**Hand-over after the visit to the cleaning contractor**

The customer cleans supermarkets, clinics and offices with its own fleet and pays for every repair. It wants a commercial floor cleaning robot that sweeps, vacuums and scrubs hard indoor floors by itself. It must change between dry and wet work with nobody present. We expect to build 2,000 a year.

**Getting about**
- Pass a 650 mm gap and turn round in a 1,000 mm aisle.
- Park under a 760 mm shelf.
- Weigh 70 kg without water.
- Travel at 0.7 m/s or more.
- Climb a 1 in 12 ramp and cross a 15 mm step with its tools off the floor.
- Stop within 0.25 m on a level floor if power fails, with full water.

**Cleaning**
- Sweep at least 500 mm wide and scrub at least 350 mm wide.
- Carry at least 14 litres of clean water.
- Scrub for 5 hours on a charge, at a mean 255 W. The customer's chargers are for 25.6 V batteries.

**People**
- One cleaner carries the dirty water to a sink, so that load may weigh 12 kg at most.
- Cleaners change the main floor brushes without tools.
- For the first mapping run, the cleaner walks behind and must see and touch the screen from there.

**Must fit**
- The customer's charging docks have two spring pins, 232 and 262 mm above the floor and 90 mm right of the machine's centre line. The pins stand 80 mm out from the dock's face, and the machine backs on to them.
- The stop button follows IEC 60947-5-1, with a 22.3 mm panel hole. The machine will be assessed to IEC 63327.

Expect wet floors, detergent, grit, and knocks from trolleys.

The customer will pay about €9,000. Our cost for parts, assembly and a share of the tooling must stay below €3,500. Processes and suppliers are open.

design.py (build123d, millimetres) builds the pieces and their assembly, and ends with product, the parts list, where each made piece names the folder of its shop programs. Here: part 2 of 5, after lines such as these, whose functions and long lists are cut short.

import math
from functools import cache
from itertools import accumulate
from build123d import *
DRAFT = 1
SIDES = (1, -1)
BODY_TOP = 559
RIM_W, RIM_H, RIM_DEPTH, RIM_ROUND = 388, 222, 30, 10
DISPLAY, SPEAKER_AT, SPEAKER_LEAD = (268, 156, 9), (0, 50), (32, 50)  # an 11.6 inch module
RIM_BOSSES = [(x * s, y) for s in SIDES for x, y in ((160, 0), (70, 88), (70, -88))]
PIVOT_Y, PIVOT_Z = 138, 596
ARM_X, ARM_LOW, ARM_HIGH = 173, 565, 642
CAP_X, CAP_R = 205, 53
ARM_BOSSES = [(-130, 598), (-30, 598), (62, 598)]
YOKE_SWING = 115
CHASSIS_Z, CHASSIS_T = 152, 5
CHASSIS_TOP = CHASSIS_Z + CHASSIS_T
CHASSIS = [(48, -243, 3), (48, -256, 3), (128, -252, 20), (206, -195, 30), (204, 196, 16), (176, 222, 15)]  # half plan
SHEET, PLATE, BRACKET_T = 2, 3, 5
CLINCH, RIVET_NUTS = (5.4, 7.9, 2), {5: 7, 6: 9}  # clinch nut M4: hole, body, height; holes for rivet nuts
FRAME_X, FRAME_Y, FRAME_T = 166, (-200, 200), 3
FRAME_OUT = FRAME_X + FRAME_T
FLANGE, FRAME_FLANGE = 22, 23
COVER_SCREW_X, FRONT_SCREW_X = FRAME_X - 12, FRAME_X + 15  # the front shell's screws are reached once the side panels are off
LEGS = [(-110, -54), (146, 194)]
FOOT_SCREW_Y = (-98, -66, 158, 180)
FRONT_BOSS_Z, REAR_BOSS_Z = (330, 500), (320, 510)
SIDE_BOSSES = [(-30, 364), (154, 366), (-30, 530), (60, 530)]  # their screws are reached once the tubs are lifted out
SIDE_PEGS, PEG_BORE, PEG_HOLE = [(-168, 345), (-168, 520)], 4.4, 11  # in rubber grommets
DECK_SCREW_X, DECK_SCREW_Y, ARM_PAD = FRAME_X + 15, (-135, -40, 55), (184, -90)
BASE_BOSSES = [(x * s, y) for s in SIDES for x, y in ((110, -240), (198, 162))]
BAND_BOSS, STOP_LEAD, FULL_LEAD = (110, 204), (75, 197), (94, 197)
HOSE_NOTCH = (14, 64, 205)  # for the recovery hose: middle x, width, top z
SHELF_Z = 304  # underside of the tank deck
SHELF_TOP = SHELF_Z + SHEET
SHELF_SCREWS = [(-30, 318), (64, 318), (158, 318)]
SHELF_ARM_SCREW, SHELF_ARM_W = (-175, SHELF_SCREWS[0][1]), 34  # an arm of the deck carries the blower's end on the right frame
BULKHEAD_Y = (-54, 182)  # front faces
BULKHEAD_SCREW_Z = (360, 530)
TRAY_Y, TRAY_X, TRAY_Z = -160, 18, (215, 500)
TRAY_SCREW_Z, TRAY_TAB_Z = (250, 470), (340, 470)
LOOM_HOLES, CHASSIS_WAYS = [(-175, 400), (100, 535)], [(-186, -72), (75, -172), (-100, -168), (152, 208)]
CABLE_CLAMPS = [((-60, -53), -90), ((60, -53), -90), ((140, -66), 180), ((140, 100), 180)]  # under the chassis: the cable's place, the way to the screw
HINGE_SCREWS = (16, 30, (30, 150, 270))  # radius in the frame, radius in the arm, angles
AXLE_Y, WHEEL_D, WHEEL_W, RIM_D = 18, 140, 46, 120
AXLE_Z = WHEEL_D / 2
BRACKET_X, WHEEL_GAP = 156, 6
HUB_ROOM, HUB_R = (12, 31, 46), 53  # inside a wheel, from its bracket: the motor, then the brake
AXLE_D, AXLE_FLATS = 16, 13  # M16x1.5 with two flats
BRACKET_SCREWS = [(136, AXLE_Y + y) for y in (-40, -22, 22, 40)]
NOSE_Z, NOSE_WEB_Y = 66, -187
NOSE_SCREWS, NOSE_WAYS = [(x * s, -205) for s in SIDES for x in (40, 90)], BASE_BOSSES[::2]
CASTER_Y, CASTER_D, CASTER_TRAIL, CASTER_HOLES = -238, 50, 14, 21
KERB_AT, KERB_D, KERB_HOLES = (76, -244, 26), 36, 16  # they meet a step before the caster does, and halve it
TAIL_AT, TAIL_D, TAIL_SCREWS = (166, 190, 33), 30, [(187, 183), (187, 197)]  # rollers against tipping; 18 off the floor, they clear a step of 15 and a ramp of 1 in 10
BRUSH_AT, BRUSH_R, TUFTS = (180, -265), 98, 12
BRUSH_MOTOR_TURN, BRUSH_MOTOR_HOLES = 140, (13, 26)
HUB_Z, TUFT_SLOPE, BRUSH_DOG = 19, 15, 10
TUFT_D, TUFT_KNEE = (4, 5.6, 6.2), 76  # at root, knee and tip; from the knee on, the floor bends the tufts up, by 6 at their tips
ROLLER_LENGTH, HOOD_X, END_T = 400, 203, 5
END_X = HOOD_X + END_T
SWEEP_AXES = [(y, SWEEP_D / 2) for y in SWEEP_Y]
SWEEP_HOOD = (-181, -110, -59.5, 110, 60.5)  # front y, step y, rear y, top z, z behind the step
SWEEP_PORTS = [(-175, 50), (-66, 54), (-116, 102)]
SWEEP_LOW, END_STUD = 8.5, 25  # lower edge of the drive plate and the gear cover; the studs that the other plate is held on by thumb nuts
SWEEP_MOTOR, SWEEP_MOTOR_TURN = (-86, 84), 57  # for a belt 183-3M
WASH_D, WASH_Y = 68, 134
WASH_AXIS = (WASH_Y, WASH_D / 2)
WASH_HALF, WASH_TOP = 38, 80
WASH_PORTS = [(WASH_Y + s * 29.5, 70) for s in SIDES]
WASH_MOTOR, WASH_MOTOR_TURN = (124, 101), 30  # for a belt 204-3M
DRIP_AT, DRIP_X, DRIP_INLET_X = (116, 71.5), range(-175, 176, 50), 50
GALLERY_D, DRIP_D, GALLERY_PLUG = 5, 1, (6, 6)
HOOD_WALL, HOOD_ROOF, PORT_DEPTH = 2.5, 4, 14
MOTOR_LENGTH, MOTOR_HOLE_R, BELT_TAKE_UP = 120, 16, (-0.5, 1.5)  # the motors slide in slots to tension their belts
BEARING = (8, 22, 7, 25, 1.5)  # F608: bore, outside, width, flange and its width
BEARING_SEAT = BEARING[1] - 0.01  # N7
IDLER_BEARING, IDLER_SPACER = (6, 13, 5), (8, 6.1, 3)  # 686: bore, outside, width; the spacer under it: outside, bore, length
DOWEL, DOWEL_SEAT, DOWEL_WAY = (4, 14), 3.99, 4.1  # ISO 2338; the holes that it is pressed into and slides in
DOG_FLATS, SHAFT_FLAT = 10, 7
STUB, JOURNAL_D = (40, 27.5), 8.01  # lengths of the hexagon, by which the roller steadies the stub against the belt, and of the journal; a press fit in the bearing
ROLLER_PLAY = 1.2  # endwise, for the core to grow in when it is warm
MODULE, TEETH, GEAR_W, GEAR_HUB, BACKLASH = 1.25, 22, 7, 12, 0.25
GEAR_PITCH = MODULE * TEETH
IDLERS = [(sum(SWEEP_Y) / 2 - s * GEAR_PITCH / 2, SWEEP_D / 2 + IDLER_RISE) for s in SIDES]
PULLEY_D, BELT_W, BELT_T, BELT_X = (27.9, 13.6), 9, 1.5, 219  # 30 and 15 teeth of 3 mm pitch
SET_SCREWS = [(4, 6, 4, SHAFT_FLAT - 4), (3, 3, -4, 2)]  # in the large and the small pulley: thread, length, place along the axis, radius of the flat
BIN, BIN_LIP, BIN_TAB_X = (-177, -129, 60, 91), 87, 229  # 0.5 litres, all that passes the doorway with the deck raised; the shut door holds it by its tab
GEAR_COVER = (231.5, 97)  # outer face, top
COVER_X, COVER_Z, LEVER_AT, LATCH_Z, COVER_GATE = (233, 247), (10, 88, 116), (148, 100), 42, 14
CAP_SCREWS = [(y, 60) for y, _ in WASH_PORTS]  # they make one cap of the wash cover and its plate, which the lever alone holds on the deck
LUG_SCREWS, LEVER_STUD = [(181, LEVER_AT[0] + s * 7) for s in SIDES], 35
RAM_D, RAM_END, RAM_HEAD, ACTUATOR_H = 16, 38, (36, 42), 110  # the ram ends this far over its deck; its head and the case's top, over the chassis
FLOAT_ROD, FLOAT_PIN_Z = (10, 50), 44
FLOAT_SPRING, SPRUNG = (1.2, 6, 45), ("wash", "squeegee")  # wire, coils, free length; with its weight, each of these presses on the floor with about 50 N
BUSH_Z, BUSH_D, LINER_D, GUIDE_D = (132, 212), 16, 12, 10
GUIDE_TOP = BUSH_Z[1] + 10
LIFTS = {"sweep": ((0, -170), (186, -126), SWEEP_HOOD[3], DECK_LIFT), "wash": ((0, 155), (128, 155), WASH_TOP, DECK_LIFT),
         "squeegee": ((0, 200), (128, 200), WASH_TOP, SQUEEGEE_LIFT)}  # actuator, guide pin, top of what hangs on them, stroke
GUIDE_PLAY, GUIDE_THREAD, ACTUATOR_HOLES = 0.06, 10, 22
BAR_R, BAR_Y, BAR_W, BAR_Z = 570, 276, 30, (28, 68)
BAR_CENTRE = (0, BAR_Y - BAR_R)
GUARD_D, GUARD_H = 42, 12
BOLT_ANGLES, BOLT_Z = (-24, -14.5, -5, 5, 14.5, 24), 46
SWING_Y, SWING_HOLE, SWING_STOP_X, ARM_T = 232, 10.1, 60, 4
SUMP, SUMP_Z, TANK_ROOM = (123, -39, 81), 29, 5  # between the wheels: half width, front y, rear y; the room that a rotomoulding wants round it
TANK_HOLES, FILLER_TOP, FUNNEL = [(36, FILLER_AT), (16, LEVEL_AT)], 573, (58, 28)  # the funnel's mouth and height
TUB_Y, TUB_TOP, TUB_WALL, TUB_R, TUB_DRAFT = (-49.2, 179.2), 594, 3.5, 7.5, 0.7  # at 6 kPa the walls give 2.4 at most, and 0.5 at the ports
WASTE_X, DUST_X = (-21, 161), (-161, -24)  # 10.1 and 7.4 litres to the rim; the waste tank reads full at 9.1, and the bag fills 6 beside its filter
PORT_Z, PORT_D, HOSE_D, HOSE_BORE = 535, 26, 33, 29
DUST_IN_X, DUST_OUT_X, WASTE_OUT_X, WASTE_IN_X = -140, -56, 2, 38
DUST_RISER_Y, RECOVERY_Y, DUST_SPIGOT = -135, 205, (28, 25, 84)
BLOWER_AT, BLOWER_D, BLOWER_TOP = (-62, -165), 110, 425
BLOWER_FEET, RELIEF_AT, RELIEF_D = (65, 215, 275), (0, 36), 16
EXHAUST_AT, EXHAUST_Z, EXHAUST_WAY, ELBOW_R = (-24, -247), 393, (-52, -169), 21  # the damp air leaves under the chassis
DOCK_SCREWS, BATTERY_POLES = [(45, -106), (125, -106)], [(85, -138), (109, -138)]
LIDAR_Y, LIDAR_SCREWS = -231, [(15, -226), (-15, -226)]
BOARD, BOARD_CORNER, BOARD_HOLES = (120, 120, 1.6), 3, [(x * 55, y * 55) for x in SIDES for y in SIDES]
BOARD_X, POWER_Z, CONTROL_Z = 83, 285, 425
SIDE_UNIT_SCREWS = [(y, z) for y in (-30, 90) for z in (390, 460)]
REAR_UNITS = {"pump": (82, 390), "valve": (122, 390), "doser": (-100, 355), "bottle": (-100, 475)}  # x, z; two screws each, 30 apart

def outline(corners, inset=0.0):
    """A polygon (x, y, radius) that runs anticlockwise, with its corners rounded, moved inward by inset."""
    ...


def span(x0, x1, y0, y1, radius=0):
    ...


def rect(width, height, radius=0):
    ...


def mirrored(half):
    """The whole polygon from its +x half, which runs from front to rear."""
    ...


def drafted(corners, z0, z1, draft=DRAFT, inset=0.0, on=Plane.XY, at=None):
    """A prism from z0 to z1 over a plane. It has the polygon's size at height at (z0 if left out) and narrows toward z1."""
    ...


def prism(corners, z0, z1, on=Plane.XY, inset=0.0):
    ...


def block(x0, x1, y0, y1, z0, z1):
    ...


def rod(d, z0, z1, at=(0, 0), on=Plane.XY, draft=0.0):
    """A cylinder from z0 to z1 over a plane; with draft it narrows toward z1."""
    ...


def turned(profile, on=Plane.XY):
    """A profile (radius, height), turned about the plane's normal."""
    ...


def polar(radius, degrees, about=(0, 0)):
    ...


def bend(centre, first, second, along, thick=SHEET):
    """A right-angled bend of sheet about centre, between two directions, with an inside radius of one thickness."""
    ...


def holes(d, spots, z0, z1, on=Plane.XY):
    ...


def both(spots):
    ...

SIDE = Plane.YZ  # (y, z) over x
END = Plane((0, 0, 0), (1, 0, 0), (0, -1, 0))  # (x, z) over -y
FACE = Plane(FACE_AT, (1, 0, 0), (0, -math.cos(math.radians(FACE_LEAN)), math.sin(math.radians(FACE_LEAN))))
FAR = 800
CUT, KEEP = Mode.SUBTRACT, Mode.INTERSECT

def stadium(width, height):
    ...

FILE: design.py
# ================================================================ frame
def make_chassis():
    z0, z1 = CHASSIS_Z, CHASSIS_TOP
    x, width, _ = HOSE_NOTCH
    with BuildPart() as plate:
        add(prism(mirrored(CHASSIS), z0, z1))
        add(prism(span(-SUMP[0], SUMP[0], *SUMP[1:], 15), z0, z1, inset=-TANK_ROOM), mode=CUT)
        add(rod(40, z0, z1, (x + 14, 232)), mode=CUT)  # recovery hose
        add([rod(31, z0, z1, (DUST_IN_X, DUST_RISER_Y)), rod(HOSE_D + 0.2, z0, z1, EXHAUST_WAY)], mode=CUT)
        for actuator, guide, _, _ in LIFTS.values():
            add(rod(19, z0, z1, actuator), mode=CUT)
            add(holes(BUSH_D + 0.2, both([guide]), z0, z1), mode=CUT)
            add(holes(4, both([(ACTUATOR_HOLES, actuator[1])]), z0, z1), mode=CUT)
        add(holes(5, both(BRACKET_SCREWS + TAIL_SCREWS), z0, z1), mode=CUT)
        add(holes(5, both([(COVER_SCREW_X, y) for y in FOOT_SCREW_Y]), z0, z1), mode=CUT)
        add(holes(4, DOCK_SCREWS + clamp_screws(), z0, z1), mode=CUT)
        add(holes(5, NOSE_SCREWS, z0, z1), mode=CUT)
        add(holes(4.8, BASE_BOSSES + LIDAR_SCREWS, z0, z1), mode=CUT)
        add(holes(20, CHASSIS_WAYS, z0, z1), mode=CUT)
    return plate.part


def clamp_screws():
    return [polar(10, way, at) for at, way in CABLE_CLAMPS]


def hinge_holes(radius):
    return [polar(radius, angle, (PIVOT_Y, PIVOT_Z)) for angle in HINGE_SCREWS[2]]


@cache
def make_left_frame():
    x0, x1, t, r = FRAME_X, FRAME_OUT, FRAME_T, 2 * FRAME_T
    front, rear, low, top = FRAME_Y[0] + r, FRAME_Y[1] - r, CHASSIS_TOP + r, BODY_TOP - r
    (a, b), (c, d) = LEGS
    web = [(front, 212, 8), (a, 212, 10), (a, low), (b, low), (b, SHELF_Z + 1, 10), (c, SHELF_Z + 1, 10), (c, low), (d, low), (rear, top, 4), (PIVOT_Y + 24, top, 4),
           (PIVOT_Y + 24, PIVOT_Z + 24, 24), (PIVOT_Y - 24, PIVOT_Z + 24, 24), (PIVOT_Y - 24, top, 10), (front, top, 8)]
    inner, outer = x1 - FRAME_FLANGE, x0 + FRAME_FLANGE
    with BuildPart() as frame:
        add(prism(web, x0, x1, SIDE))
        for y0, y1 in LEGS:
            y1 = min(y1, rear - 4)
            add(bend((x1 - r, y0, low), (1, 0, 0), (0, 0, -1), (0, y1 - y0, 0), t))
            add(block(inner, x1 - r, y0, y1, CHASSIS_TOP, CHASSIS_TOP + t))
        for y, way, root, lip, x, heights in ((front, -1, x0 + r, outer, FRONT_SCREW_X, FRONT_BOSS_Z), (rear, 1, x1 - r, inner, COVER_SCREW_X, REAR_BOSS_Z)):
            z0, z1 = heights[0] - 20, heights[1] + 20
            add(bend((root, y, z0), (way, 0, 0), (0, way, 0), (0, 0, z1 - z0), t))
            add(block(lip, root, y + way * t, y + way * r, z0, z1))
            add(holes(4.8, [(x, z) for z in heights], -y, -y - way * r, END), mode=CUT)
        y0, y1 = DECK_SCREW_Y[0] - 15, DECK_SCREW_Y[-1] + 15
        add(bend((x0 + r, y0, top), (-1, 0, 0), (0, 0, 1), (0, y1 - y0, 0), t))
        add(block(x0 + r, outer, y0, y1, BODY_TOP - t, BODY_TOP))
        add(holes(CLINCH[0], [(DECK_SCREW_X, y) for y in DECK_SCREW_Y], top, BODY_TOP), mode=CUT)
        add(holes(5.5, [(COVER_SCREW_X, y) for y in FOOT_SCREW_Y], CHASSIS_TOP, low), mode=CUT)
        add(holes(4.8, SIDE_BOSSES, x0, x1, SIDE) + holes(PEG_HOLE, SIDE_PEGS, x0, x1, SIDE), mode=CUT)
        add(holes(4.5, SHELF_SCREWS + [SHELF_ARM_SCREW] + bulkhead_screws(0) + bulkhead_screws(1) + tray_screws() + SIDE_UNIT_SCREWS + hinge_holes(HINGE_SCREWS[0]), x0, x1, SIDE), mode=CUT)
        add(holes(20, LOOM_HOLES, x0, x1, SIDE), mode=CUT)
        add(rod(14, x0, x1, (PIVOT_Y, PIVOT_Z), SIDE), mode=CUT)
    return frame.part


def make_right_frame():
    with BuildPart() as frame:
        add(make_left_frame())
        mirror(about=Plane.YZ, mode=Mode.REPLACE)
    return frame.part


def bulkhead_screws(which):
    return [(BULKHEAD_Y[which] - 11, z) for z in BULKHEAD_SCREW_Z]


def tray_screws():
    return [(TRAY_Y + 13, z) for z in TRAY_SCREW_Z]


def blower_feet():
    return [polar(BLOWER_D / 2 + 7, angle, BLOWER_AT) for angle in BLOWER_FEET]


def make_tank_deck():
    r, front, rear = 2 * SHEET, BULKHEAD_Y[0] + 4, BULKHEAD_Y[1] - 4
    edge, (arm_front, arm_rear) = FRAME_X - r, (SHELF_ARM_SCREW[0] - s * SHELF_ARM_W / 2 for s in SIDES)
    arm = [(-122, arm_rear, 12), (-edge, arm_rear), (-edge, arm_front), (-122, arm_front, 12)]
    plan_ = [(-edge, front), (-122, front, 6), *arm, (-122, -236, 10), (-46, -236, 6), (-46, -215, 6), (-4, -215, 10), (-4, front, 6), (edge, front), (edge, rear), (-edge, rear)]
    with BuildPart() as deck:
        add(prism(plan_, SHELF_Z, SHELF_TOP))
        for s, y0, y1 in ((1, front, rear), (-1, front, rear), (-1, arm_front, arm_rear)):
            add(bend((s * edge, y0, SHELF_Z + r), (0, 0, -1), (s, 0, 0), (0, y1 - y0, 0)))
            add(block(s * (FRAME_X - SHEET), s * FRAME_X, y0, y1, SHELF_Z + r, SHELF_Z + FLANGE + 2))
        add(holes(CLINCH[0], SHELF_SCREWS + [SHELF_ARM_SCREW], -FAR, FAR, SIDE), mode=CUT)
        add(holes(4, blower_feet(), SHELF_Z, SHELF_TOP), mode=CUT)
        add([rod(d + TANK_ROOM + 1, SHELF_Z, SHELF_TOP, at) for d, at in TANK_HOLES], mode=CUT)
        add(holes(12, [(sum(xs) / 2, sum(TUB_Y) / 2) for xs in (WASTE_X, DUST_X)], SHELF_Z, SHELF_TOP), mode=CUT)  # for the tubs' gate marks
    return deck.part


def bulkhead(which, top):
    """A wall across the frame, with a flange forward at each side."""
    y, r = BULKHEAD_Y[which], 2 * SHEET
    z0, z1 = BULKHEAD_SCREW_Z[0] - 25, BULKHEAD_SCREW_Z[1] + 20
    with BuildPart() as wall:
        add(block(-FRAME_X + r, FRAME_X - r, y, y + SHEET, SHELF_TOP + 2, top))
        for s in SIDES:
            add(bend((s * (FRAME_X - r), y - SHEET, z0), (0, 1, 0), (s, 0, 0), (0, 0, z1 - z0)))
            add(block(s * (FRAME_X - SHEET), s * FRAME_X, y - SHEET, y + SHEET - FLANGE, z0, z1))
        add(holes(CLINCH[0], bulkhead_screws(which), -FAR, FAR, SIDE), mode=CUT)
    return wall.part


def make_front_bulkhead():
    with BuildPart() as wall:
        add(bulkhead(0, BODY_TOP - 1))
        add(holes(HOSE_D + 0.2, [(x, PORT_Z) for x in (DUST_IN_X, DUST_OUT_X, WASTE_OUT_X)], 0, FAR, END), mode=CUT)
        add(holes(4.5, [(TRAY_X - 11, z) for z in TRAY_TAB_Z], 0, FAR, END), mode=CUT)
    return wall.part


def rear_unit_screws():
    return [(x, z + s * 15) for x, z in REAR_UNITS.values() for s in SIDES]


def make_rear_bulkhead():
    y, r, half = BULKHEAD_Y[1], 2 * SHEET, BAND_BOSS[0] + 20
    with BuildPart() as wall:
        add(bulkhead(1, BODY_TOP - r))
        add(bend((-half, y + r, BODY_TOP - r), (0, -1, 0), (0, 0, 1), (2 * half, 0, 0)))
        add(block(-half, half, y + r, BAND_BOSS[1] + 10, BODY_TOP - SHEET, BODY_TOP))
        add(holes(4.8, both([BAND_BOSS]), BODY_TOP - r, BODY_TOP) + holes(12, [STOP_LEAD, FULL_LEAD], BODY_TOP - r, BODY_TOP), mode=CUT)
        add(holes(10, both([(COVER_SCREW_X, z) for z in REAR_BOSS_Z]), -y, -y - SHEET, END), mode=CUT)  # for the driver
        add(rod(HOSE_D + 0.2, -y, -y - SHEET, (WASTE_IN_X, PORT_Z), END), mode=CUT)
        add(holes(4.5, rear_unit_screws(), -y, -y - SHEET, END), mode=CUT)
    return wall.part


def board_holes():
    return [(BOARD_X + x, z + y) for z in (POWER_Z, CONTROL_Z) for x, y in BOARD_HOLES]


def make_board_tray():
    """Two walls of the battery's shaft; the boards stand on the front one."""
    r, (z0, z1), back = 2 * SHEET, TRAY_Z, BULKHEAD_Y[0]
    with BuildPart() as tray:
        add(block(TRAY_X + r, FRAME_X - r, TRAY_Y, TRAY_Y + SHEET, z0, z1))
        add(bend((FRAME_X - r, TRAY_Y + r, z0), (0, -1, 0), (1, 0, 0), (0, 0, z1 - z0)))
        add(block(FRAME_X - SHEET, FRAME_X, TRAY_Y + r, TRAY_Y + FLANGE, z0, z1))
        add(bend((TRAY_X + r, TRAY_Y + r, z0), (0, -1, 0), (-1, 0, 0), (0, 0, z1 - z0)))
        add(block(TRAY_X, TRAY_X + SHEET, TRAY_Y + r, back - r, z0, z1))
        z0, z1 = TRAY_TAB_Z[0] - 15, TRAY_TAB_Z[1] + 15
        add(bend((TRAY_X - SHEET, back - r, z0), (1, 0, 0), (0, 1, 0), (0, 0, z1 - z0)))
        add(block(TRAY_X + SHEET - FLANGE, TRAY_X - SHEET, back - SHEET, back, z0, z1))
        add(holes(CLINCH[0], tray_screws(), FRAME_X - SHEET, FRAME_X, SIDE), mode=CUT)
        add(holes(CLINCH[0], [(TRAY_X - 11, z) for z in TRAY_TAB_Z], -back, -back + SHEET, END), mode=CUT)
        add(holes(4.2, board_holes(), -TRAY_Y - SHEET, -TRAY_Y, END), mode=CUT)
    return tray.part


def make_yoke_frame():
    """The back of the face, bent into both arms."""
    back, outer = -RIM_DEPTH - PLATE, ARM_X + PLATE
    edge, v0, v1 = ARM_X - PLATE, -14, 48
    start = [FACE.from_local_coords((0, v, back - PLATE)) for v in (v0, v1)]
    arm = [(start[0].Y, start[0].Z), (PIVOT_Y, start[0].Z), (PIVOT_Y, start[1].Z), (start[1].Y, start[1].Z)]
    with BuildPart() as frame:
        add(prism(stadium(RIM_W - 16, RIM_H - 22), back, -RIM_DEPTH, FACE))
        add(block(-edge, edge, -FAR, FAR, 0, FAR), mode=KEEP)
        for s in SIDES:
            add(bend(FACE.from_local_coords((s * edge, v0, back - PLATE)), FACE.z_dir, (s, 0, 0), FACE.y_dir * (v1 - v0), PLATE))
            add(prism(arm, s * ARM_X, s * outer, SIDE))
            add(rod(2 * CAP_R - 12, s * ARM_X, s * outer, (PIVOT_Y, PIVOT_Z), SIDE))
        add(rod(45, -FAR, FAR, (PIVOT_Y, PIVOT_Z), SIDE), mode=CUT)
        add(holes(4.5, hinge_holes(HINGE_SCREWS[1]), -FAR, FAR, SIDE), mode=CUT)
        add(holes(4.8, ARM_BOSSES, -FAR, FAR, SIDE), mode=CUT)
        add(holes(4.8, RIM_BOSSES, back, -RIM_DEPTH, FACE), mode=CUT)
        add(rod(12, back, -RIM_DEPTH, SPEAKER_LEAD, FACE), mode=CUT)
        add(holes(3.5, [SPEAKER_AT, *(polar(9, 60 * k, SPEAKER_AT) for k in range(6))], back, -RIM_DEPTH, FACE), mode=CUT)
    return frame.part


def sector(r0, r1, a0, a1, z0, z1, about=(0, 0)):
    """Part of a ring, between two angles."""
    arcs = [Edge.make_three_point_arc(*((*polar(r, a, about), z0) for a in (a0, (a0 + a1) / 2, a1))) for r in (r0, r1)]
    ends = [Edge.make_line(*((*polar(r, a, about), z0) for r in (r0, r1))) for a in (a0, a1)]
    return Solid.extrude(Face(Wire(arcs + ends)), (0, 0, z1 - z0))


def make_hinge_shaft(side):
    """Fixed half of a hollow torque hinge, with z outward from the frame."""
    with BuildPart() as shaft:
        add(turned([(6, 0), (22, 0), (22, 5.2), (10, 5.2), (10, 21), (13, 21), (13, 23), (6, 23)]))
        add(sector(9, 14, -15, 15, 12, 18))
        add(holes(4, [polar(HINGE_SCREWS[0], side * angle) for angle in HINGE_SCREWS[2]], 0, 5.2), mode=CUT)
    return shaft.part


def make_hinge_hub(side):
    with BuildPart() as hub:
        add(turned([(10.03, 5.3), (18, 5.3), (18, 7), (36, 7), (36, 12), (18, 12), (18, 20.9), (10.03, 20.9)]))
        add(sector(9, 14.3, -15 - YOKE_SWING * (side < 0), 15 + YOKE_SWING * (side > 0), 11.8, 18.2), mode=CUT)
        add(holes(4, [polar(HINGE_SCREWS[1], side * angle) for angle in HINGE_SCREWS[2]], 7, 12), mode=CUT)
    return hub.part


# ================================================================ running gear
def make_wheel_bracket():
    """With x outward from its outer face, and y from the axle.."""
    t, r, half = BRACKET_T, 2 * BRACKET_T, 52
    with BuildPart() as bracket:
        add(prism([(-26, AXLE_Z - 24, 14), (26, AXLE_Z - 24, 14), (half, CHASSIS_Z - 28, 20), (half, CHASSIS_Z - r), (-half, CHASSIS_Z - r), (-half, CHASSIS_Z - 28, 20)], -t, 0, SIDE))
        add(bend((-r, -half, CHASSIS_Z - r), (1, 0, 0), (0, 0, 1), (0, 2 * half, 0), t))
        add(block(-28, -r, -half, half, CHASSIS_Z - t, CHASSIS_Z))
        add(rod(AXLE_D + 0.3, -t, 0, (0, AXLE_Z), SIDE) & block(-9, 9, -AXLE_FLATS / 2 - 0.1, AXLE_FLATS / 2 + 0.1, 0, FAR), mode=CUT)
        add(holes(5.5, [(x - BRACKET_X, y - AXLE_Y) for x, y in BRACKET_SCREWS], CHASSIS_Z - t, CHASSIS_Z), mode=CUT)
    return bracket.part


def make_tail_leg():
    """With x outward from its inner face, and y from the roller.."""
    t, r, half, (x, y, z) = BRACKET_T, 2 * BRACKET_T, 14, TAIL_AT
    with BuildPart() as leg:
        add(prism([(-8, z - 8, 6), (8, z - 8, 6), (half, z + 50, 20), (half, CHASSIS_Z - r), (-half, CHASSIS_Z - r), (-half, z + 50, 20)], 0, t, SIDE))
        add(bend((r, -half, CHASSIS_Z - r), (-1, 0, 0), (0, 0, 1), (0, 2 * half, 0), t))
        add(block(r, 29, -half, half, CHASSIS_Z - t, CHASSIS_Z))
        add(rod(5, 0, t, (0, z), SIDE), mode=CUT)
        add(holes(5.5, [(a - x, b - y) for a, b in TAIL_SCREWS], CHASSIS_Z - t, CHASSIS_Z), mode=CUT)
    return leg.part


def make_tail_roller():
    with BuildPart() as roller:
        add(rod(TAIL_D, 0, 7.6))
        fillet(roller.edges().filter_by(GeomType.CIRCLE), 1.5)
        add(rod(6.15, 0, 8), mode=CUT)
    return roller.part


def make_hub_stator():
    """With z outward from the bracket; the leads leave through the axle."""
    z0, z1, _ = HUB_ROOM
    with BuildPart() as stator:
        add(rod(AXLE_D, -13, 0) & block(-AXLE_FLATS / 2, AXLE_FLATS / 2, -9, 9, -13, 0))
        add(turned([(0, 0), (12, 0), (12, 5.5), (10, 5.5), (10, z0), (HUB_R, z0), (HUB_R, z1), (10, z1), (10, 49), (0, 49)]))
        add(rod(8, -13, 12), mode=CUT)
    return stator.part


def make_wheel_brake():
    """On the stator."""
    _, z0, z1 = HUB_ROOM
    with BuildPart() as brake:
        add(turned([(10, z0), (44, z0), (44, z1 - 4), (HUB_R - 3, z1 - 4), (HUB_R - 3, z1), (10, z1)]))
    return brake.part


def make_hub_rotor():
    z0, z1, r = WHEEL_GAP, WHEEL_GAP + WHEEL_W, RIM_D / 2
    inner, outer, room = HUB_ROOM[0] - 0.5, HUB_ROOM[2] + 0.5, HUB_R + 0.6
    with BuildPart() as rotor:
        add(turned([(10.03, z0), (22, z0), (26, z0 + 3), (r - 7, z0 + 3), (r - 5, z0), (r, z0), (r, z1), (r - 5, z1), (r - 7, z1 - 2), (22, z1 - 2), (18, z1), (0, z1), (0, 49.2),
                    (10.03, 49.2), (10.03, outer), (room, outer), (room, inner), (10.03, inner)]))
        add(holes(5, [polar(r - 14, 60 * k) for k in range(6)], z1 - 4, z1), mode=CUT)
    return rotor.part


def make_tyre():
    with BuildPart() as tyre:
        add(rod(WHEEL_D, WHEEL_GAP, WHEEL_GAP + WHEEL_W))
        fillet(tyre.edges().filter_by(GeomType.CIRCLE), 7)
        add(rod(RIM_D, 0, 60), mode=CUT)
    return tyre.part


def caster_screws():
    return [(x * CASTER_HOLES, CASTER_Y + y * CASTER_HOLES) for x in SIDES for y in SIDES]


def kerb_screws():
    return both([(KERB_AT[0], KERB_AT[1] + s * KERB_HOLES) for s in SIDES])


def brush_motor_screws():
    return both([polar(r, BRUSH_MOTOR_TURN, BRUSH_AT) for r in BRUSH_MOTOR_HOLES])


def make_nose_plate():
    """Carries the caster, the kerb rollers and the brush motors.."""
    r, half, top = 2 * PLATE, 130, NOSE_Z + PLATE
    edge = NOSE_WEB_Y - r
    with BuildPart() as plate:
        add(prism(mirrored([(150, -276, 60), (192, -268, 12), (196, -240, 20), (165, edge, 10)]), NOSE_Z, top))
        add(bend((-half, edge, NOSE_Z + r), (0, 0, -1), (0, 1, 0), (2 * half, 0, 0), PLATE))
        add(block(-half, half, NOSE_WEB_Y - PLATE, NOSE_WEB_Y, NOSE_Z + r, CHASSIS_Z - r))
        add(bend((-half, edge, CHASSIS_Z - r), (0, 1, 0), (0, 0, 1), (2 * half, 0, 0), PLATE))
        add(block(-half, half, edge, NOSE_WEB_Y - 28, CHASSIS_Z - PLATE, CHASSIS_Z))
        add(holes(5.5, NOSE_SCREWS, CHASSIS_Z - PLATE, CHASSIS_Z), mode=CUT)
        add(holes(5.5, caster_screws() + kerb_screws(), NOSE_Z, top), mode=CUT)
        add(holes(4.5, brush_motor_screws(), NOSE_Z, top), mode=CUT)
        add(holes(12, NOSE_WAYS, NOSE_Z, top) + holes(10, NOSE_SCREWS, NOSE_Z, top), mode=CUT)  # for the driver, and the brush motors' leads
    return plate.part


def make_caster_plate():
    with BuildPart() as plate:
        add(prism(rect(54, 54, 6), NOSE_Z - 4, NOSE_Z))
        add(turned([(0, NOSE_Z - 4), (19, NOSE_Z - 4), (19, 59), (8, 59), (8, 55.5), (11, 55.5), (11, 53.5), (0, 53.5)]))
        add(holes(5, [(x * CASTER_HOLES, y * CASTER_HOLES) for x in SIDES for y in SIDES], NOSE_Z - 4, NOSE_Z), mode=CUT)
    return plate.part


def make_caster_fork():
    axle = (-CASTER_TRAIL, CASTER_D / 2)
    with BuildPart() as fork:
        add(rod(44, 51.5, 59))
        add(prism([(axle[0] - 12, 13, 11), (axle[0] + 12, 13, 11), (18, 52), (-20, 52)], -2.5, 2.5, SIDE))
        add(turned([(0, 53.4), (11.1, 53.4), (11.1, 55.6), (8.03, 55.6), (8.03, 59), (0, 59)]), mode=CUT)
        add(rod(8.06, -9, 9, axle, SIDE), mode=CUT)
    return fork.part


def make_caster_wheels():
    r = CASTER_D / 2
    half = [(4, 2.7), (r - 1, 2.7), (r, 3.7), (r, 17), (r - 3, 21), (r - 12, 24), (0, 24)]
    with BuildPart() as wheels:
        add(turned([*((x, -z) for x, z in reversed(half)), *half], SIDE))
    return wheels.part


def make_kerb_fork():
    top = NOSE_Z - KERB_AT[2]
    with BuildPart() as fork:
        add(prism([(-8, -8, 8), (8, -8, 8), (22, top - 4), (22, top), (-22, top), (-22, top - 4)], -14, 14, SIDE))
        add(block(-11.5, 11.5, -30, 30, -10, top - 4), mode=CUT)
        add(rod(6, -12, 12, on=SIDE))
        add(holes(5, [(0, s * KERB_HOLES) for s in SIDES], top - 4, top), mode=CUT)
    return fork.part


def make_kerb_wheel():
    with BuildPart() as wheel:
        add(rod(KERB_D, -11.2, 11.2, on=SIDE))
        fillet(wheel.edges().filter_by(GeomType.CIRCLE), 3)
        add(rod(6.06, -12, 12, on=SIDE), mode=CUT)
    return wheel.part


def flatted(d, flat, z0, z1):
    """A round with one flat, which faces +x."""
    return rod(d, z0, z1) & block(-d, flat - d / 2, -d, d, z0, z1)


def make_brush_motor():
    """A worm gearmotor that lies along +x under the nose plate."""
    low = NOSE_Z - 22
    with BuildPart() as motor:
        add(prism([(-14, -14, 14), (32, -14, 2), (32, 14, 2), (-14, 14, 14)], low, NOSE_Z))
        add(rod(25, 32, 80, (0, NOSE_Z - 12.6), SIDE))
        add(turned([(0, low), (4.03, low), (4.03, 50), (6.1, 50), (6.1, 54.2), (0, 54.2)]), mode=CUT)
        add(holes(4, [(x, 0) for x in BRUSH_MOTOR_HOLES], NOSE_Z - 10, NOSE_Z), mode=CUT)
    return motor.part


def make_brush_shaft():
    with BuildPart() as shaft:
        add(flatted(8, SHAFT_FLAT, HUB_Z + 5, 40))
        add(turned([(0, 40), (4, 40), (4, 50.1), (6, 50.1), (6, 54.1), (0, 54.1)]))
        add(rod(4, HUB_Z, HUB_Z + 15), mode=CUT)
    return shaft.part


def tuft_z(radius):
    return HUB_Z - (radius - 16) * math.tan(math.radians(TUFT_SLOPE))


def hub_dome(inset=0.0):
    return turned([(0, HUB_Z + 2.6 - inset), (24 - inset, HUB_Z + 2.6 - inset), (17 - inset, 35 - inset), (12, 38 - inset), (0, 38 - inset)])


def make_brush_hub():
    seat = HUB_Z + 2.5
    finger = [(21, tuft_z(21) + 2.7), (37, tuft_z(37) + 2.7), (36.5, tuft_z(37) + 5.7), (27, tuft_z(27) + 5.9), (19, 32), (17, 32), (21, seat + 1)]
    with BuildPart() as hub:
        add(hub_dome())
        with PolarLocations(0, TUFTS):
            add(prism(finger, -9, 9, END) & drafted(span(0, 60, -2.2, 2.2), 10, 40, 1.5, at=20))
        add(hub_dome(2.2), mode=CUT)
        add([rod(12.5, seat, 37, draft=-1), hexagon(BRUSH_DOG, seat - 2.3, seat)])  # the hexagon drives the tufts' disc
        add(rod(8.05, seat + 2.5, 39, draft=-0.6) & drafted(span(-9, SHAFT_FLAT - 3.97, -9, 9), seat + 2.5, 39, -0.6), mode=CUT)
        add(rod(4.5, 0, 30), mode=CUT)
    return hub.part


def make_bristles():
    """The tufts are drawn as the floor bends them."""
    stations = zip((16, TUFT_KNEE, BRUSH_R), (HUB_Z, tuft_z(TUFT_KNEE), TUFT_D[2] / 2 + 0.05), TUFT_D)
    tuft = Solid.make_loft([Wire.make_circle(d / 2, Plane((r, 0, z), SIDE.x_dir, SIDE.z_dir)) for r, z, d in stations], ruled=True)
    with BuildPart() as star:
        add(rod(36, HUB_Z - 2.5, HUB_Z + 2.5))
        with PolarLocations(0, TUFTS):
            add(tuft)
        add([rod(4.5, 0, 30), hexagon(BRUSH_DOG + 0.2, HUB_Z, 30)], mode=CUT)
    return star.part


# ================================================================ roller decks
def hood(corners, lumps, voids):
    """An extruded hood with its screw ports, not yet tapped."""
    with BuildPart() as body:
        add(prism(corners, -HOOD_X, HOOD_X, SIDE))
        add([rod(d, -HOOD_X, HOOD_X, at, SIDE) for at, d in lumps])
        add([rod(d, -HOOD_X, HOOD_X, at, SIDE) for at, d in voids], mode=CUT)
    return body.part


def tapped_ends(ports, sides=SIDES):
    return [rod(4, s * HOOD_X, s * (HOOD_X - PORT_DEPTH), at, SIDE) for s in sides for at in ports]


def hangers(name):
    actuator, guide = LIFTS[name][:2]
    return [actuator, *both([guide])]


def sweep_section():
    front, step, rear, top, low = SWEEP_HOOD
    w, shelf = HOOD_WALL, BIN[2]
    corners = [(front, 16, 1), (front + w, 16, 1), (front + w, shelf - w), (-142, shelf - w, 1), (-142, shelf, 1), (front + w, shelf, 0.5), (front + w, top - HOOD_ROOF, 1),
               (step - w, top - HOOD_ROOF), (step - w, low - w, 3), (rear - w, low - w), (rear - w, 10, 1), (rear, 10, 1), (rear, low, 3), (step, low, 1), (step, top, 3), (front, top, 3)]
    return hood(corners, [(at, 9) for at in SWEEP_PORTS], [(at, 3.3) for at in SWEEP_PORTS])


def make_sweep_hood():
    top = SWEEP_HOOD[3]
    with BuildPart() as body:
        add(sweep_section())
        add(tapped_ends(SWEEP_PORTS), mode=CUT)
        add(holes(5.5, hangers("sweep"), top - HOOD_ROOF, top), mode=CUT)
        add(rod(11, BIN[2] - 16, BIN[2], hangers("sweep")[0]), mode=CUT)  # for the driver
        add(rod(DUST_SPIGOT[0], top - HOOD_ROOF, top, (DUST_IN_X, DUST_RISER_Y)), mode=CUT)
    return body.part

def wash_section():
    front, rear, w, under = WASH_Y - WASH_HALF, WASH_Y + WASH_HALF, HOOD_WALL, WASH_TOP - HOOD_ROOF
    corners = [(front, 14, 1), (front + w, 14, 1), (front + w, under), (rear - w, under), (rear - w, 14, 1), (rear, 14, 1), (rear, WASH_TOP, 4), (front, WASH_TOP, 4)]
    ports = [(at, 3.3) for at in WASH_PORTS]
    with BuildPart() as body:
        add(hood(corners, [(DRIP_AT, 11)], []))
        for y, z in WASH_PORTS:
            side = math.copysign(1, y - WASH_Y)
            add(prism(span(*sorted((y - side * 3.6, y + side * 7)), z - 3.6, under + 1, 1.5), -HOOD_X, HOOD_X, SIDE))
        add([rod(d, -HOOD_X, HOOD_X, at, SIDE) for at, d in [*ports, (DRIP_AT, GALLERY_D)]], mode=CUT)
    return body.part


def make_wash_hood():
    """The gallery in its roof drips water on the roller."""
    with BuildPart() as body:
        add(wash_section())
        add(tapped_ends(WASH_PORTS, [-1]), mode=CUT)
        add(holes(DOWEL_SEAT, WASH_PORTS, HOOD_X, END_X - DOWEL[1], SIDE) + holes(3.8, WASH_PORTS, HOOD_X, END_X - DOWEL[1] - 3, SIDE), mode=CUT)
        add(holes(5.5, hangers("wash"), WASH_TOP - HOOD_ROOF, WASH_TOP) + holes(4.5, LUG_SCREWS, WASH_TOP - HOOD_ROOF, WASH_TOP), mode=CUT)
        add(holes(DRIP_D, [(x, DRIP_AT[0]) for x in DRIP_X], 60, DRIP_AT[1]), mode=CUT)
        add([rod(GALLERY_PLUG[0], s * HOOD_X, s * (HOOD_X - GALLERY_PLUG[1] - 3), DRIP_AT, SIDE) for s in SIDES], mode=CUT)
        add(rod(5, DRIP_AT[1], WASH_TOP, (DRIP_INLET_X, DRIP_AT[0])), mode=CUT)
    return body.part


def motor_screws(motor, turn):
    return [polar(MOTOR_HOLE_R, turn + 120 * k, motor) for k in range(3)]


def take_up(d, at, way):
    """A slot through an end plate, in which a motor slides along its belt."""
    ends = [polar(run + s * d / 2, way, at) for run, s in zip(BELT_TAKE_UP, (-1, 1))]
    return prism([(*polar(d / 2, way + turn, ends[k]), d / 2) for k, turn in ((0, -90), (1, -90), (1, 90), (0, 90))], 0, END_T, SIDE)


def end_plate(corners, axes, ports, motor=None, turn=0, port=4.5):
    """An end of a deck, from x = 0 to its thickness."""
    with BuildPart() as plate:
        add(prism(corners, 0, END_T, SIDE))
        add(holes(BEARING_SEAT, axes, 0, END_T, SIDE), mode=CUT)
        add(holes(port, ports, 0, END_T, SIDE), mode=CUT)
        if motor:
            way = math.degrees(math.atan2(motor[1] - axes[-1][1], motor[0] - axes[-1][0]))
            add([take_up(16.3, motor, way), *(take_up(4.5, at, way) for at in motor_screws(motor, turn))], mode=CUT)
    return plate.part


def make_sweep_drive_plate():
    front, _, rear, top, _ = SWEEP_HOOD
    with BuildPart() as plate:
        add(end_plate([(front - 2, 16, 3), (front + 16, SWEEP_LOW, 8), (rear + 1, SWEEP_LOW, 4), (rear + 1, top, 20), (front - 2, top, 4)], SWEEP_AXES, SWEEP_PORTS, SWEEP_MOTOR, SWEEP_MOTOR_TURN))
        add(holes(5, IDLERS, 0, END_T, SIDE), mode=CUT)
    return plate.part


def make_sweep_end_plate():
    front, step, rear, top, low = SWEEP_HOOD
    corners = [(front - 2, 16, 3), (front + 16, 10.5, 8), (rear + 1, 10.5, 4), (rear + 1, low + 1, 4), (step + 2, low + 1, 4), (step + 2, top, 4), (front - 2, top, 4)]
    with BuildPart() as plate:
        add(end_plate(corners, SWEEP_AXES, SWEEP_PORTS))
        add(prism(span(*BIN, 1), 0, END_T, SIDE, -0.5), mode=CUT)  # the bin slides out here
    return plate.part


def wash_plate_outline(top):
    return span(WASH_Y - WASH_HALF, WASH_Y + WASH_HALF, COVER_Z[0], top, 8)


def make_wash_drive_plate():
    return end_plate(wash_plate_outline(COVER_Z[2] + 2), [WASH_AXIS], WASH_PORTS, WASH_MOTOR, WASH_MOTOR_TURN)


def make_wash_end_plate():
    with BuildPart() as plate:
        add(end_plate(wash_plate_outline(COVER_Z[2] + 2), [WASH_AXIS], WASH_PORTS, port=DOWEL_WAY))
        add([rod(4.5, 0, END_T, LEVER_AT, SIDE), *holes(4, CAP_SCREWS, 0, END_T, SIDE)], mode=CUT)
    return plate.part


def make_cover_lug():
    """On the wash hood; the lever screws into it."""
    t, r, half, (y, z) = ARM_T, 2 * ARM_T, 13, LEVER_AT
    with BuildPart() as lug:
        add(block(LUG_SCREWS[0][0] - 7, HOOD_X - r, y - half, y + half, WASH_TOP, WASH_TOP + t))
        add(bend((HOOD_X - r, y - half, WASH_TOP + r), (0, 0, -1), (1, 0, 0), (0, 2 * half, 0), t))
        add(prism([(y - half, WASH_TOP + r), (y + half, WASH_TOP + r), (y + half, z + 9, 6), (y - half, z + 9, 6)], HOOD_X - t, HOOD_X, SIDE))
        add([*holes(4, LUG_SCREWS, WASH_TOP, WASH_TOP + t), rod(4, HOOD_X - t, HOOD_X, LEVER_AT, SIDE)], mode=CUT)
    return lug.part


def make_bearing_outer():
    """With z outward from the flange's face."""
    bore, outside, width, flange, lip = BEARING
    with BuildPart() as ring_:
        add(turned([(6.28, 0), (flange / 2, 0), (flange / 2, lip), (outside / 2, lip), (outside / 2, width - 0.3), (outside / 2 - 0.3, width), (6.28, width), (6.28, 4.5), (7.3, 3.5), (6.28, 2.5)]))
    return ring_.part


def make_bearing_inner():
    with BuildPart() as ring_:
        add(turned([(4, 0), (6.25, 0), (6.25, 2.55), (7.2, 3.5), (6.25, 4.45), (6.25, BEARING[2]), (4, BEARING[2])]))
    return ring_.part


def make_idler_outer():
    _, outside, width = IDLER_BEARING
    with BuildPart() as ring_:
        add(turned([(4.28, 0.3), (5.4, 0.3), (5.4, 0), (outside / 2, 0), (outside / 2, width), (5.4, width), (5.4, width - 0.3), (4.28, width - 0.3), (4.28, 3.3), (5.1, 2.5), (4.28, 1.7)]))
    return ring_.part


def make_idler_inner():
    bore, _, width = IDLER_BEARING
    with BuildPart() as ring_:
        add(turned([(bore / 2, 0), (4.25, 0), (4.25, 1.75), (5, 2.5), (4.25, 3.25), (4.25, width), (bore / 2, width)]))
    return ring_.part


def hexagon(flats, z0, z1):
    return prism([polar(flats / math.sqrt(3), 60 * k) for k in range(6)], z0, z1)


def make_drive_stub():
    """A hexagon that drives the roller, a journal, and a flat for gear and pulley."""
    dog, journal = STUB
    with BuildPart() as stub:
        add(turned([(0, -dog), (4.8, -dog), (6, -dog + 1.2), (6, 0), (JOURNAL_D / 2, 0), (JOURNAL_D / 2, journal - 0.5), (3.5, journal), (0, journal)]))
        add(hexagon(DOG_FLATS, -dog, journal), mode=KEEP)
        add(block(SHAFT_FLAT - 4, 5, -5, 5, BEARING[2], journal), mode=CUT)
    return stub.part


def make_roller(d, rows, twist):
    """A tufted roller along z, with a hexagon socket at its top and a journal at its foot."""
    half, core = ROLLER_LENGTH / 2, d / 2 - 12
    top, floor = BEARING_X - 2 * ROLLER_PLAY, BEARING_X - STUB[0] - ROLLER_PLAY
    star = [polar(r, 360 * (k + share) / rows) for k in range(rows) for r, share in ((core, -0.2), (d / 2, -0.13), (d / 2, 0.13), (core, 0.2))]
    with BuildPart() as roller:
        add(Solid.extrude_linear_with_rotation(Face(Pos(0, 0, 2 - half) * outline(star)), (0, 0, 0), (0, 0, ROLLER_LENGTH - 4), twist))
        add(turned([(0, -half - 8.5), (3.5, -half - 8.5), (4, -half - 8), (4, -half - 1.5), (5.5, -half - 1.5), (5.5, -half), (core - 2, -half), (core - 2, top), (0, top)]))
        add([hexagon(DOG_FLATS + 0.06, floor, top), turned([(0, top - 4), (5, top - 4), (9, top), (0, top)])], mode=CUT)  # the cone finds the stub
    return roller.part


def make_motor_case():
    """With z outward from its face."""
    end = -MOTOR_LENGTH
    with BuildPart() as case:
        add(turned([(2.53, 2), (8, 2), (8, 0), (21, 0), (21, end + 2), (19, end), (0, end), (0, end + 7.8), (2.53, end + 7.8), (2.53, end + 19.8), (13.4, end + 19.8), (13.4, -13.8), (2.53, -13.8)]))
        add(holes(4, motor_screws((0, 0), 0), -8, 0), mode=CUT)
    return case.part


def make_motor_rotor():
    end = -MOTOR_LENGTH
    with BuildPart() as rotor:
        add(turned([(0, end + 8), (2.5, end + 8), (2.5, end + 20), (13, end + 20), (13, -14), (2.5, -14), (2.5, 26), (0, 26)]))
        add(block(2, 3, -3, 3, 8, 26), mode=CUT)
    return rotor.part


def gear_outline():
    pitch, pressure = GEAR_PITCH / 2, math.radians(20)
    base, tip, root = pitch * math.cos(pressure), pitch + MODULE, pitch - 1.25 * MODULE

    def half_angle(radius):
        lean = math.acos(base / radius)
        return math.degrees((math.pi * MODULE / 2 - BACKLASH / 2) / GEAR_PITCH + math.tan(pressure) - pressure - math.tan(lean) + lean)

    radii, step, edges = (base, (base + tip) / 2, tip), 360 / TEETH, []
    for middle in (k * step for k in range(TEETH)):
        for s in SIDES:
            edges.append(Edge.make_line(polar(root, middle + s * half_angle(base)), polar(base, middle + s * half_angle(base))))
            edges.append(Edge.make_three_point_arc(*(polar(r, middle + s * half_angle(r)) for r in radii)))
        edges.append(Edge.make_line(*(polar(tip, middle + s * half_angle(tip)) for s in SIDES)))
        edges.append(Edge.make_line(polar(root, middle + half_angle(base)), polar(root, middle + step - half_angle(base))))
    return Face(Wire(edges))


def make_roller_gear():
    """Of steel, since its flat takes the motor's stall torque. With z outward from the bearing's face."""
    with BuildPart() as wheel:
        extrude(gear_outline(), GEAR_W - 0.5, (0, 0, 1))
        add(rod(GEAR_HUB, -0.5, 0))
        add(gear_bore(-1, GEAR_W), mode=CUT)
    return wheel.part


def gear_bore(z0, z1):
    return flatted(7.98, SHAFT_FLAT - 0.01, z0, z1)


def make_idler_gear():
    """Pressed on its ball bearing up to a lip."""
    width, seat = GEAR_W - 0.5, IDLER_SPACER[2] - 1
    with BuildPart() as wheel:
        extrude(gear_outline(), width, (0, 0, 1))
        for face, way in ((0, 1), (width, -1)):
            add(turned([(8.6, face), (10.6, face), (10.4, face + way * 1.8), (8.8, face + way * 1.8)]), mode=CUT)
        add([rod(IDLER_BEARING[1] - 0.06, seat, width), rod(11, 0, seat)], mode=CUT)
    return wheel.part


def make_shoulder_screw(d, length, thread, tail, head):
    """With the shoulder's seat at z = 0 and the thread below it."""
    with BuildPart() as screw:
        add(turned([(0, -tail), (thread / 2, -tail), (thread / 2, 0), (d / 2, 0), (d / 2, length), (head / 2, length), (head / 2, length + 1.6), (head / 2 - 0.4, length + 2), (0, length + 2)]))
        add(hexagon(3, length, length + 2), mode=CUT)
    return screw.part


def make_roller_pulley():
    """With z outward from the belt's inner edge."""
    r = PULLEY_D[0] / 2
    with BuildPart() as pulley:
        add(turned([(0, -3), (7, -3), (7, -0.5), (r, -0.5), (r, BELT_W + 0.5), (0, BELT_W + 0.5)]))
        add([flatted(8.05, SHAFT_FLAT + 0.03, -3, 12), rod(4, 0, r, (0, SET_SCREWS[0][2]), SIDE)], mode=CUT)
    return pulley.part


def make_motor_pulley():
    r = PULLEY_D[1] / 2
    with BuildPart() as pulley:
        add(turned([(0, -7), (5.5, -7), (5.5, -1), (r + 2.2, -1), (r + 2.2, -0.3), (r, -0.3), (r, BELT_W + 0.3), (r + 2.2, BELT_W + 0.3), (r + 2.2, BELT_W + 1), (0, BELT_W + 1)]))
        add([flatted(5.03, 4.52, -7, 12), rod(3, 0, r, (0, SET_SCREWS[1][2]), SIDE)], mode=CUT)
    return pulley.part


def make_belt(roller, motor):
    def loop(grown):
        big, small = (d / 2 + grown for d in PULLEY_D)
        way = math.degrees(math.atan2(motor[1] - roller[1], motor[0] - roller[0]))
        turn = math.degrees(math.acos((big - small) / math.dist(roller, motor)))
        arcs = [Edge.make_three_point_arc(*(polar(big, way + a, roller) for a in (turn, 180, -turn))), Edge.make_three_point_arc(*(polar(small, way + a, motor) for a in (turn, 0, -turn)))]
        return Wire(arcs + [Edge.make_line(polar(big, way + a, roller), polar(small, way + a, motor)) for a in (turn, -turn)])

    with BuildPart() as belt:
        extrude(SIDE.offset(-BELT_X).location * Face(loop(BELT_T), [loop(0)]), BELT_W, (-1, 0, 0))
    return belt.part


def tub(corners, z0, z1, inset=0.0, draft=DRAFT, edge=5):
    """A solid tub that has its plan at the rim, with a round edge at the floor."""
    with BuildPart() as body:
        add(drafted(corners, z1 + bool(inset), z0 + inset, draft, inset, at=z1))
        fillet(body.edges().group_by(Axis.Z)[0], edge - inset)
    return body.part


def bin_body(inset=0.0):
    return tub(span(-HOOD_X + 0.5, HOOD_X - 0.5, BIN[0], BIN[1], 6), BIN[2], BIN[3], inset, edge=3.5)


def bin_mouth():
    """The rollers throw over this edge."""
    return prism([(-190, BIN[3] + 1), (-186, BIN_LIP, 3), (186, BIN_LIP, 3), (190, BIN[3] + 1)], -BIN[1] - 1, -BIN[1] + 5, END)


def make_debris_bin():
    with BuildPart() as tray:
        add(bin_body())
        add(prism(span(HOOD_X - 5, BIN_TAB_X, BIN[0] + 7, BIN[1] - 7, 4), BIN[3] - 2.5, BIN[3]))
        add([bin_body(2), rod(18, BIN[2], BIN[3], (BIN_TAB_X - 14, sum(BIN[:2]) / 2))], mode=CUT)
        add(bin_mouth(), mode=CUT)
    return tray.part


def make_tube(d, bore, length):
    with BuildPart() as tube:
        with BuildSketch():
            Circle(d / 2)
            Circle(bore / 2, mode=CUT)
        extrude(amount=length)
    return tube.part


def gear_cover_body(inset=0.0):
    front, _, rear = SWEEP_HOOD[:3]
    corners = [(front - 0.3, 38, 6), (front + 19, SWEEP_LOW, 12), (rear + 1, SWEEP_LOW, 10), (rear + 1, GEAR_COVER[1], 10), (-108, GEAR_COVER[1], 8), (-150, 80, 20), (front - 0.3, 64, 6)]
    with BuildPart() as body:
        add(drafted(corners, inset - END_X, inset - GEAR_COVER[0], 1, inset, SIDE, -END_X))
        add([rod(8.2 + 1.8 * inset, inset * 2 - END_X - 3, -GEAR_COVER[0] - 1, at, SIDE, -0.6) for at in SWEEP_PORTS[:2]], mode=CUT)
    return body.part


def make_gear_cover():
    with BuildPart() as cover:
        add(gear_cover_body())
        add(gear_cover_body(2), mode=CUT)
        add(holes(4.5, SWEEP_PORTS[:2], -END_X, -END_X - 4, SIDE), mode=CUT)
        add(rod(9, -END_X, -END_X - 3, motor_screws(SWEEP_MOTOR, SWEEP_MOTOR_TURN)[0], SIDE), mode=CUT)
    return cover.part


def cover_body(spots, inset=0.0):
    """The solid end cover of the wash deck, with z outward from the end plate and y up from the floor. Its screws lie in pockets at the spots."""
    low, step, top = COVER_Z
    with BuildPart() as body:
        for reach, high in ((COVER_X[0], top), (COVER_X[1], step)):
            add(drafted(span(-WASH_HALF, WASH_HALF, low, high, 7), -inset, reach - END_X - inset, 1, inset, at=0))
        for y, z in spots:
            add(rod(8.4 + 2 * inset * 0.8, 3 - inset * 1.5, 60, (y - WASH_Y, z), draft=-0.6), mode=CUT)
    return body.part


def make_belt_cover(spots=WASH_PORTS):
    with BuildPart() as cover:
        add(cover_body(spots))
        add(cover_body(spots, 2.5), mode=CUT)
        add(holes(4.5, [(y - WASH_Y, z) for y, z in spots], -1, 4), mode=CUT)
    return cover.part


def make_wash_cover():
    at, reach = (LEVER_AT[0] - WASH_Y, LEVER_AT[1]), COVER_X[0] - END_X
    with BuildPart() as cover:
        add(make_belt_cover(CAP_SCREWS))
        add(rod(8.6, 0, reach - 1, at, draft=-0.6))
        add(rod(4.5, reach, 0, at, draft=-0.6), mode=CUT)
    return cover.part


def make_cover_lever():
    """A clamping lever with its stud; z = 0 where it bears."""
    with BuildPart() as lever:
        add(prism(span(-30, 0, -4.5, 4.5, 4), 2, 14))
        add(turned([(0, -LEVER_STUD), (2, -LEVER_STUD), (2, 0), (6.5, 0), (6.5, 14), (5.5, 15), (0, 15)]))
    return lever.part


def gate_pocket():
    """Under the grip, for the cover's gate mark.."""
    return rod(7, 0, 0.8, (0, COVER_GATE), draft=20)


def make_wash_latch():
    """The orange grip on a cover."""
    with BuildPart() as latch:
        add(drafted(rect(34, 44, 7), 0, 3, 10))
        add(drafted(span(-11, 11, -16, 6, 5), 3, 1.8, 20), mode=CUT)
        add(gate_pocket(), mode=CUT)
    return latch.part


def make_guard_roller():
    r = GUARD_D / 2
    with BuildPart() as roller:
        add(turned([(3.1, 0), (6, 0), (6.1, 4.5), (r - 3.1, 4.5), (r - 3, 0), (r - 0.7, 0), (r, 1), (r, 3), (r - 0.4, GUARD_H - 1), (r - 1.3, GUARD_H), (r - 3, GUARD_H), (r - 3.2, 7.6), (3.1, 7.6)]))
        with PolarLocations(0, 6):  # spokes
            add(drafted(span(7, r - 2, -1, 1), 7.5, GUARD_H - 1, 2))
    return roller.part


# ================================================================ lifts
def make_guide_pin(deck):
    """Of bright bar h9, from the deck's top at z = 0."""
    return tapped_rod(GUIDE_D, GUIDE_TOP - deck)


def tapped_rod(d, length):
    with BuildPart() as pin:
        add(rod(d, 0, length))
        add([rod(5, 0, GUIDE_THREAD), rod(4.2, 0, GUIDE_THREAD + 2.5)], mode=CUT)
    return pin.part


def make_float_rod():
    """Stands on its deck and slides in the ram."""
    with BuildPart() as pin:
        add(tapped_rod(*FLOAT_ROD))
        add(rod(DOWEL_SEAT, -9, 9, (0, FLOAT_PIN_Z), SIDE), mode=CUT)
    return pin.part


def make_float_spring():
    return make_tube(RAM_D, RAM_D - 2 * FLOAT_SPRING[0], RAM_END)


def make_guide_housing():
    """With its flange on the chassis."""
    r, (low, top) = BUSH_D / 2, BUSH_Z
    with BuildPart() as housing:
        add(turned([(LINER_D / 2, low), (r - 0.9, low), (r, low + 0.9), (r, CHASSIS_TOP), (12, CHASSIS_TOP), (12, CHASSIS_TOP + 3), (r, CHASSIS_TOP + 3), (r, top), (LINER_D / 2, top)]))
    return housing.part


def make_guide_bush():
    r, (low, top) = (GUIDE_D + GUIDE_PLAY) / 2, BUSH_Z
    with BuildPart() as bush:
        add(turned([(r + 0.7, low), (LINER_D / 2, low), (LINER_D / 2, top), (r, top), (r, low + 2)]))
    return bush.part


def make_actuator(dip, stroke):
    """A screw actuator that stands on the chassis at z = 0."""
    r, low, high = RAM_D / 2 + 0.03, RAM_HEAD[0] - dip, RAM_HEAD[1] + stroke
    with BuildPart() as case:
        add(turned([(0, 0), (14, 0), (14, ACTUATOR_H - 2), (12, ACTUATOR_H), (0, ACTUATOR_H)]))
        add(prism(rect(58, 28, 6), 0, 4))
        add(turned([(0, 0), (r, 0), (r, low), (10.1, low), (10.1, high), (0, high)]), mode=CUT)
        add(holes(4.5, both([(ACTUATOR_HOLES, 0)]), 0, 4), mode=CUT)
    return case.part


def make_actuator_rod(deck, stroke):
    """A tube with a slot, in which the deck's pin has the stroke to rise."""
    r, bore, (low, pin, tip) = RAM_D / 2, FLOAT_ROD[0] / 2 + 0.1, (deck + z - CHASSIS_TOP for z in (RAM_END, FLOAT_PIN_Z, FLOAT_ROD[1] + stroke + 1))
    with BuildPart() as ram:
        add(turned([(bore + 0.5, low), (r, low), (r, RAM_HEAD[0]), (10, RAM_HEAD[0]), (10, RAM_HEAD[1]), (0, RAM_HEAD[1]), (0, tip), (bore, tip), (bore, low + 0.5)]))
        add(prism(span(-DOWEL_WAY / 2, DOWEL_WAY / 2, pin - DOWEL[0] / 2, pin + DOWEL[0] / 2 + stroke, DOWEL[0] / 2), -9, 9, SIDE), mode=CUT)
    return ram.part


# ================================================================ squeegee
def on_bar(angle, radius=BAR_R):
    return polar(radius, 90 - angle, BAR_CENTRE)


def curved(r0, r1, angle, z0, z1):
    return sector(r0, r1, 90 - angle, 90 + angle, z0, z1, BAR_CENTRE)


def bolt_holes(d):
    return [Solid.make_cylinder(d / 2, 60, Plane((*on_bar(a, BAR_R - 30), BOLT_Z), z_dir=(*polar(1, 90 - a), 0))) for a in BOLT_ANGLES]
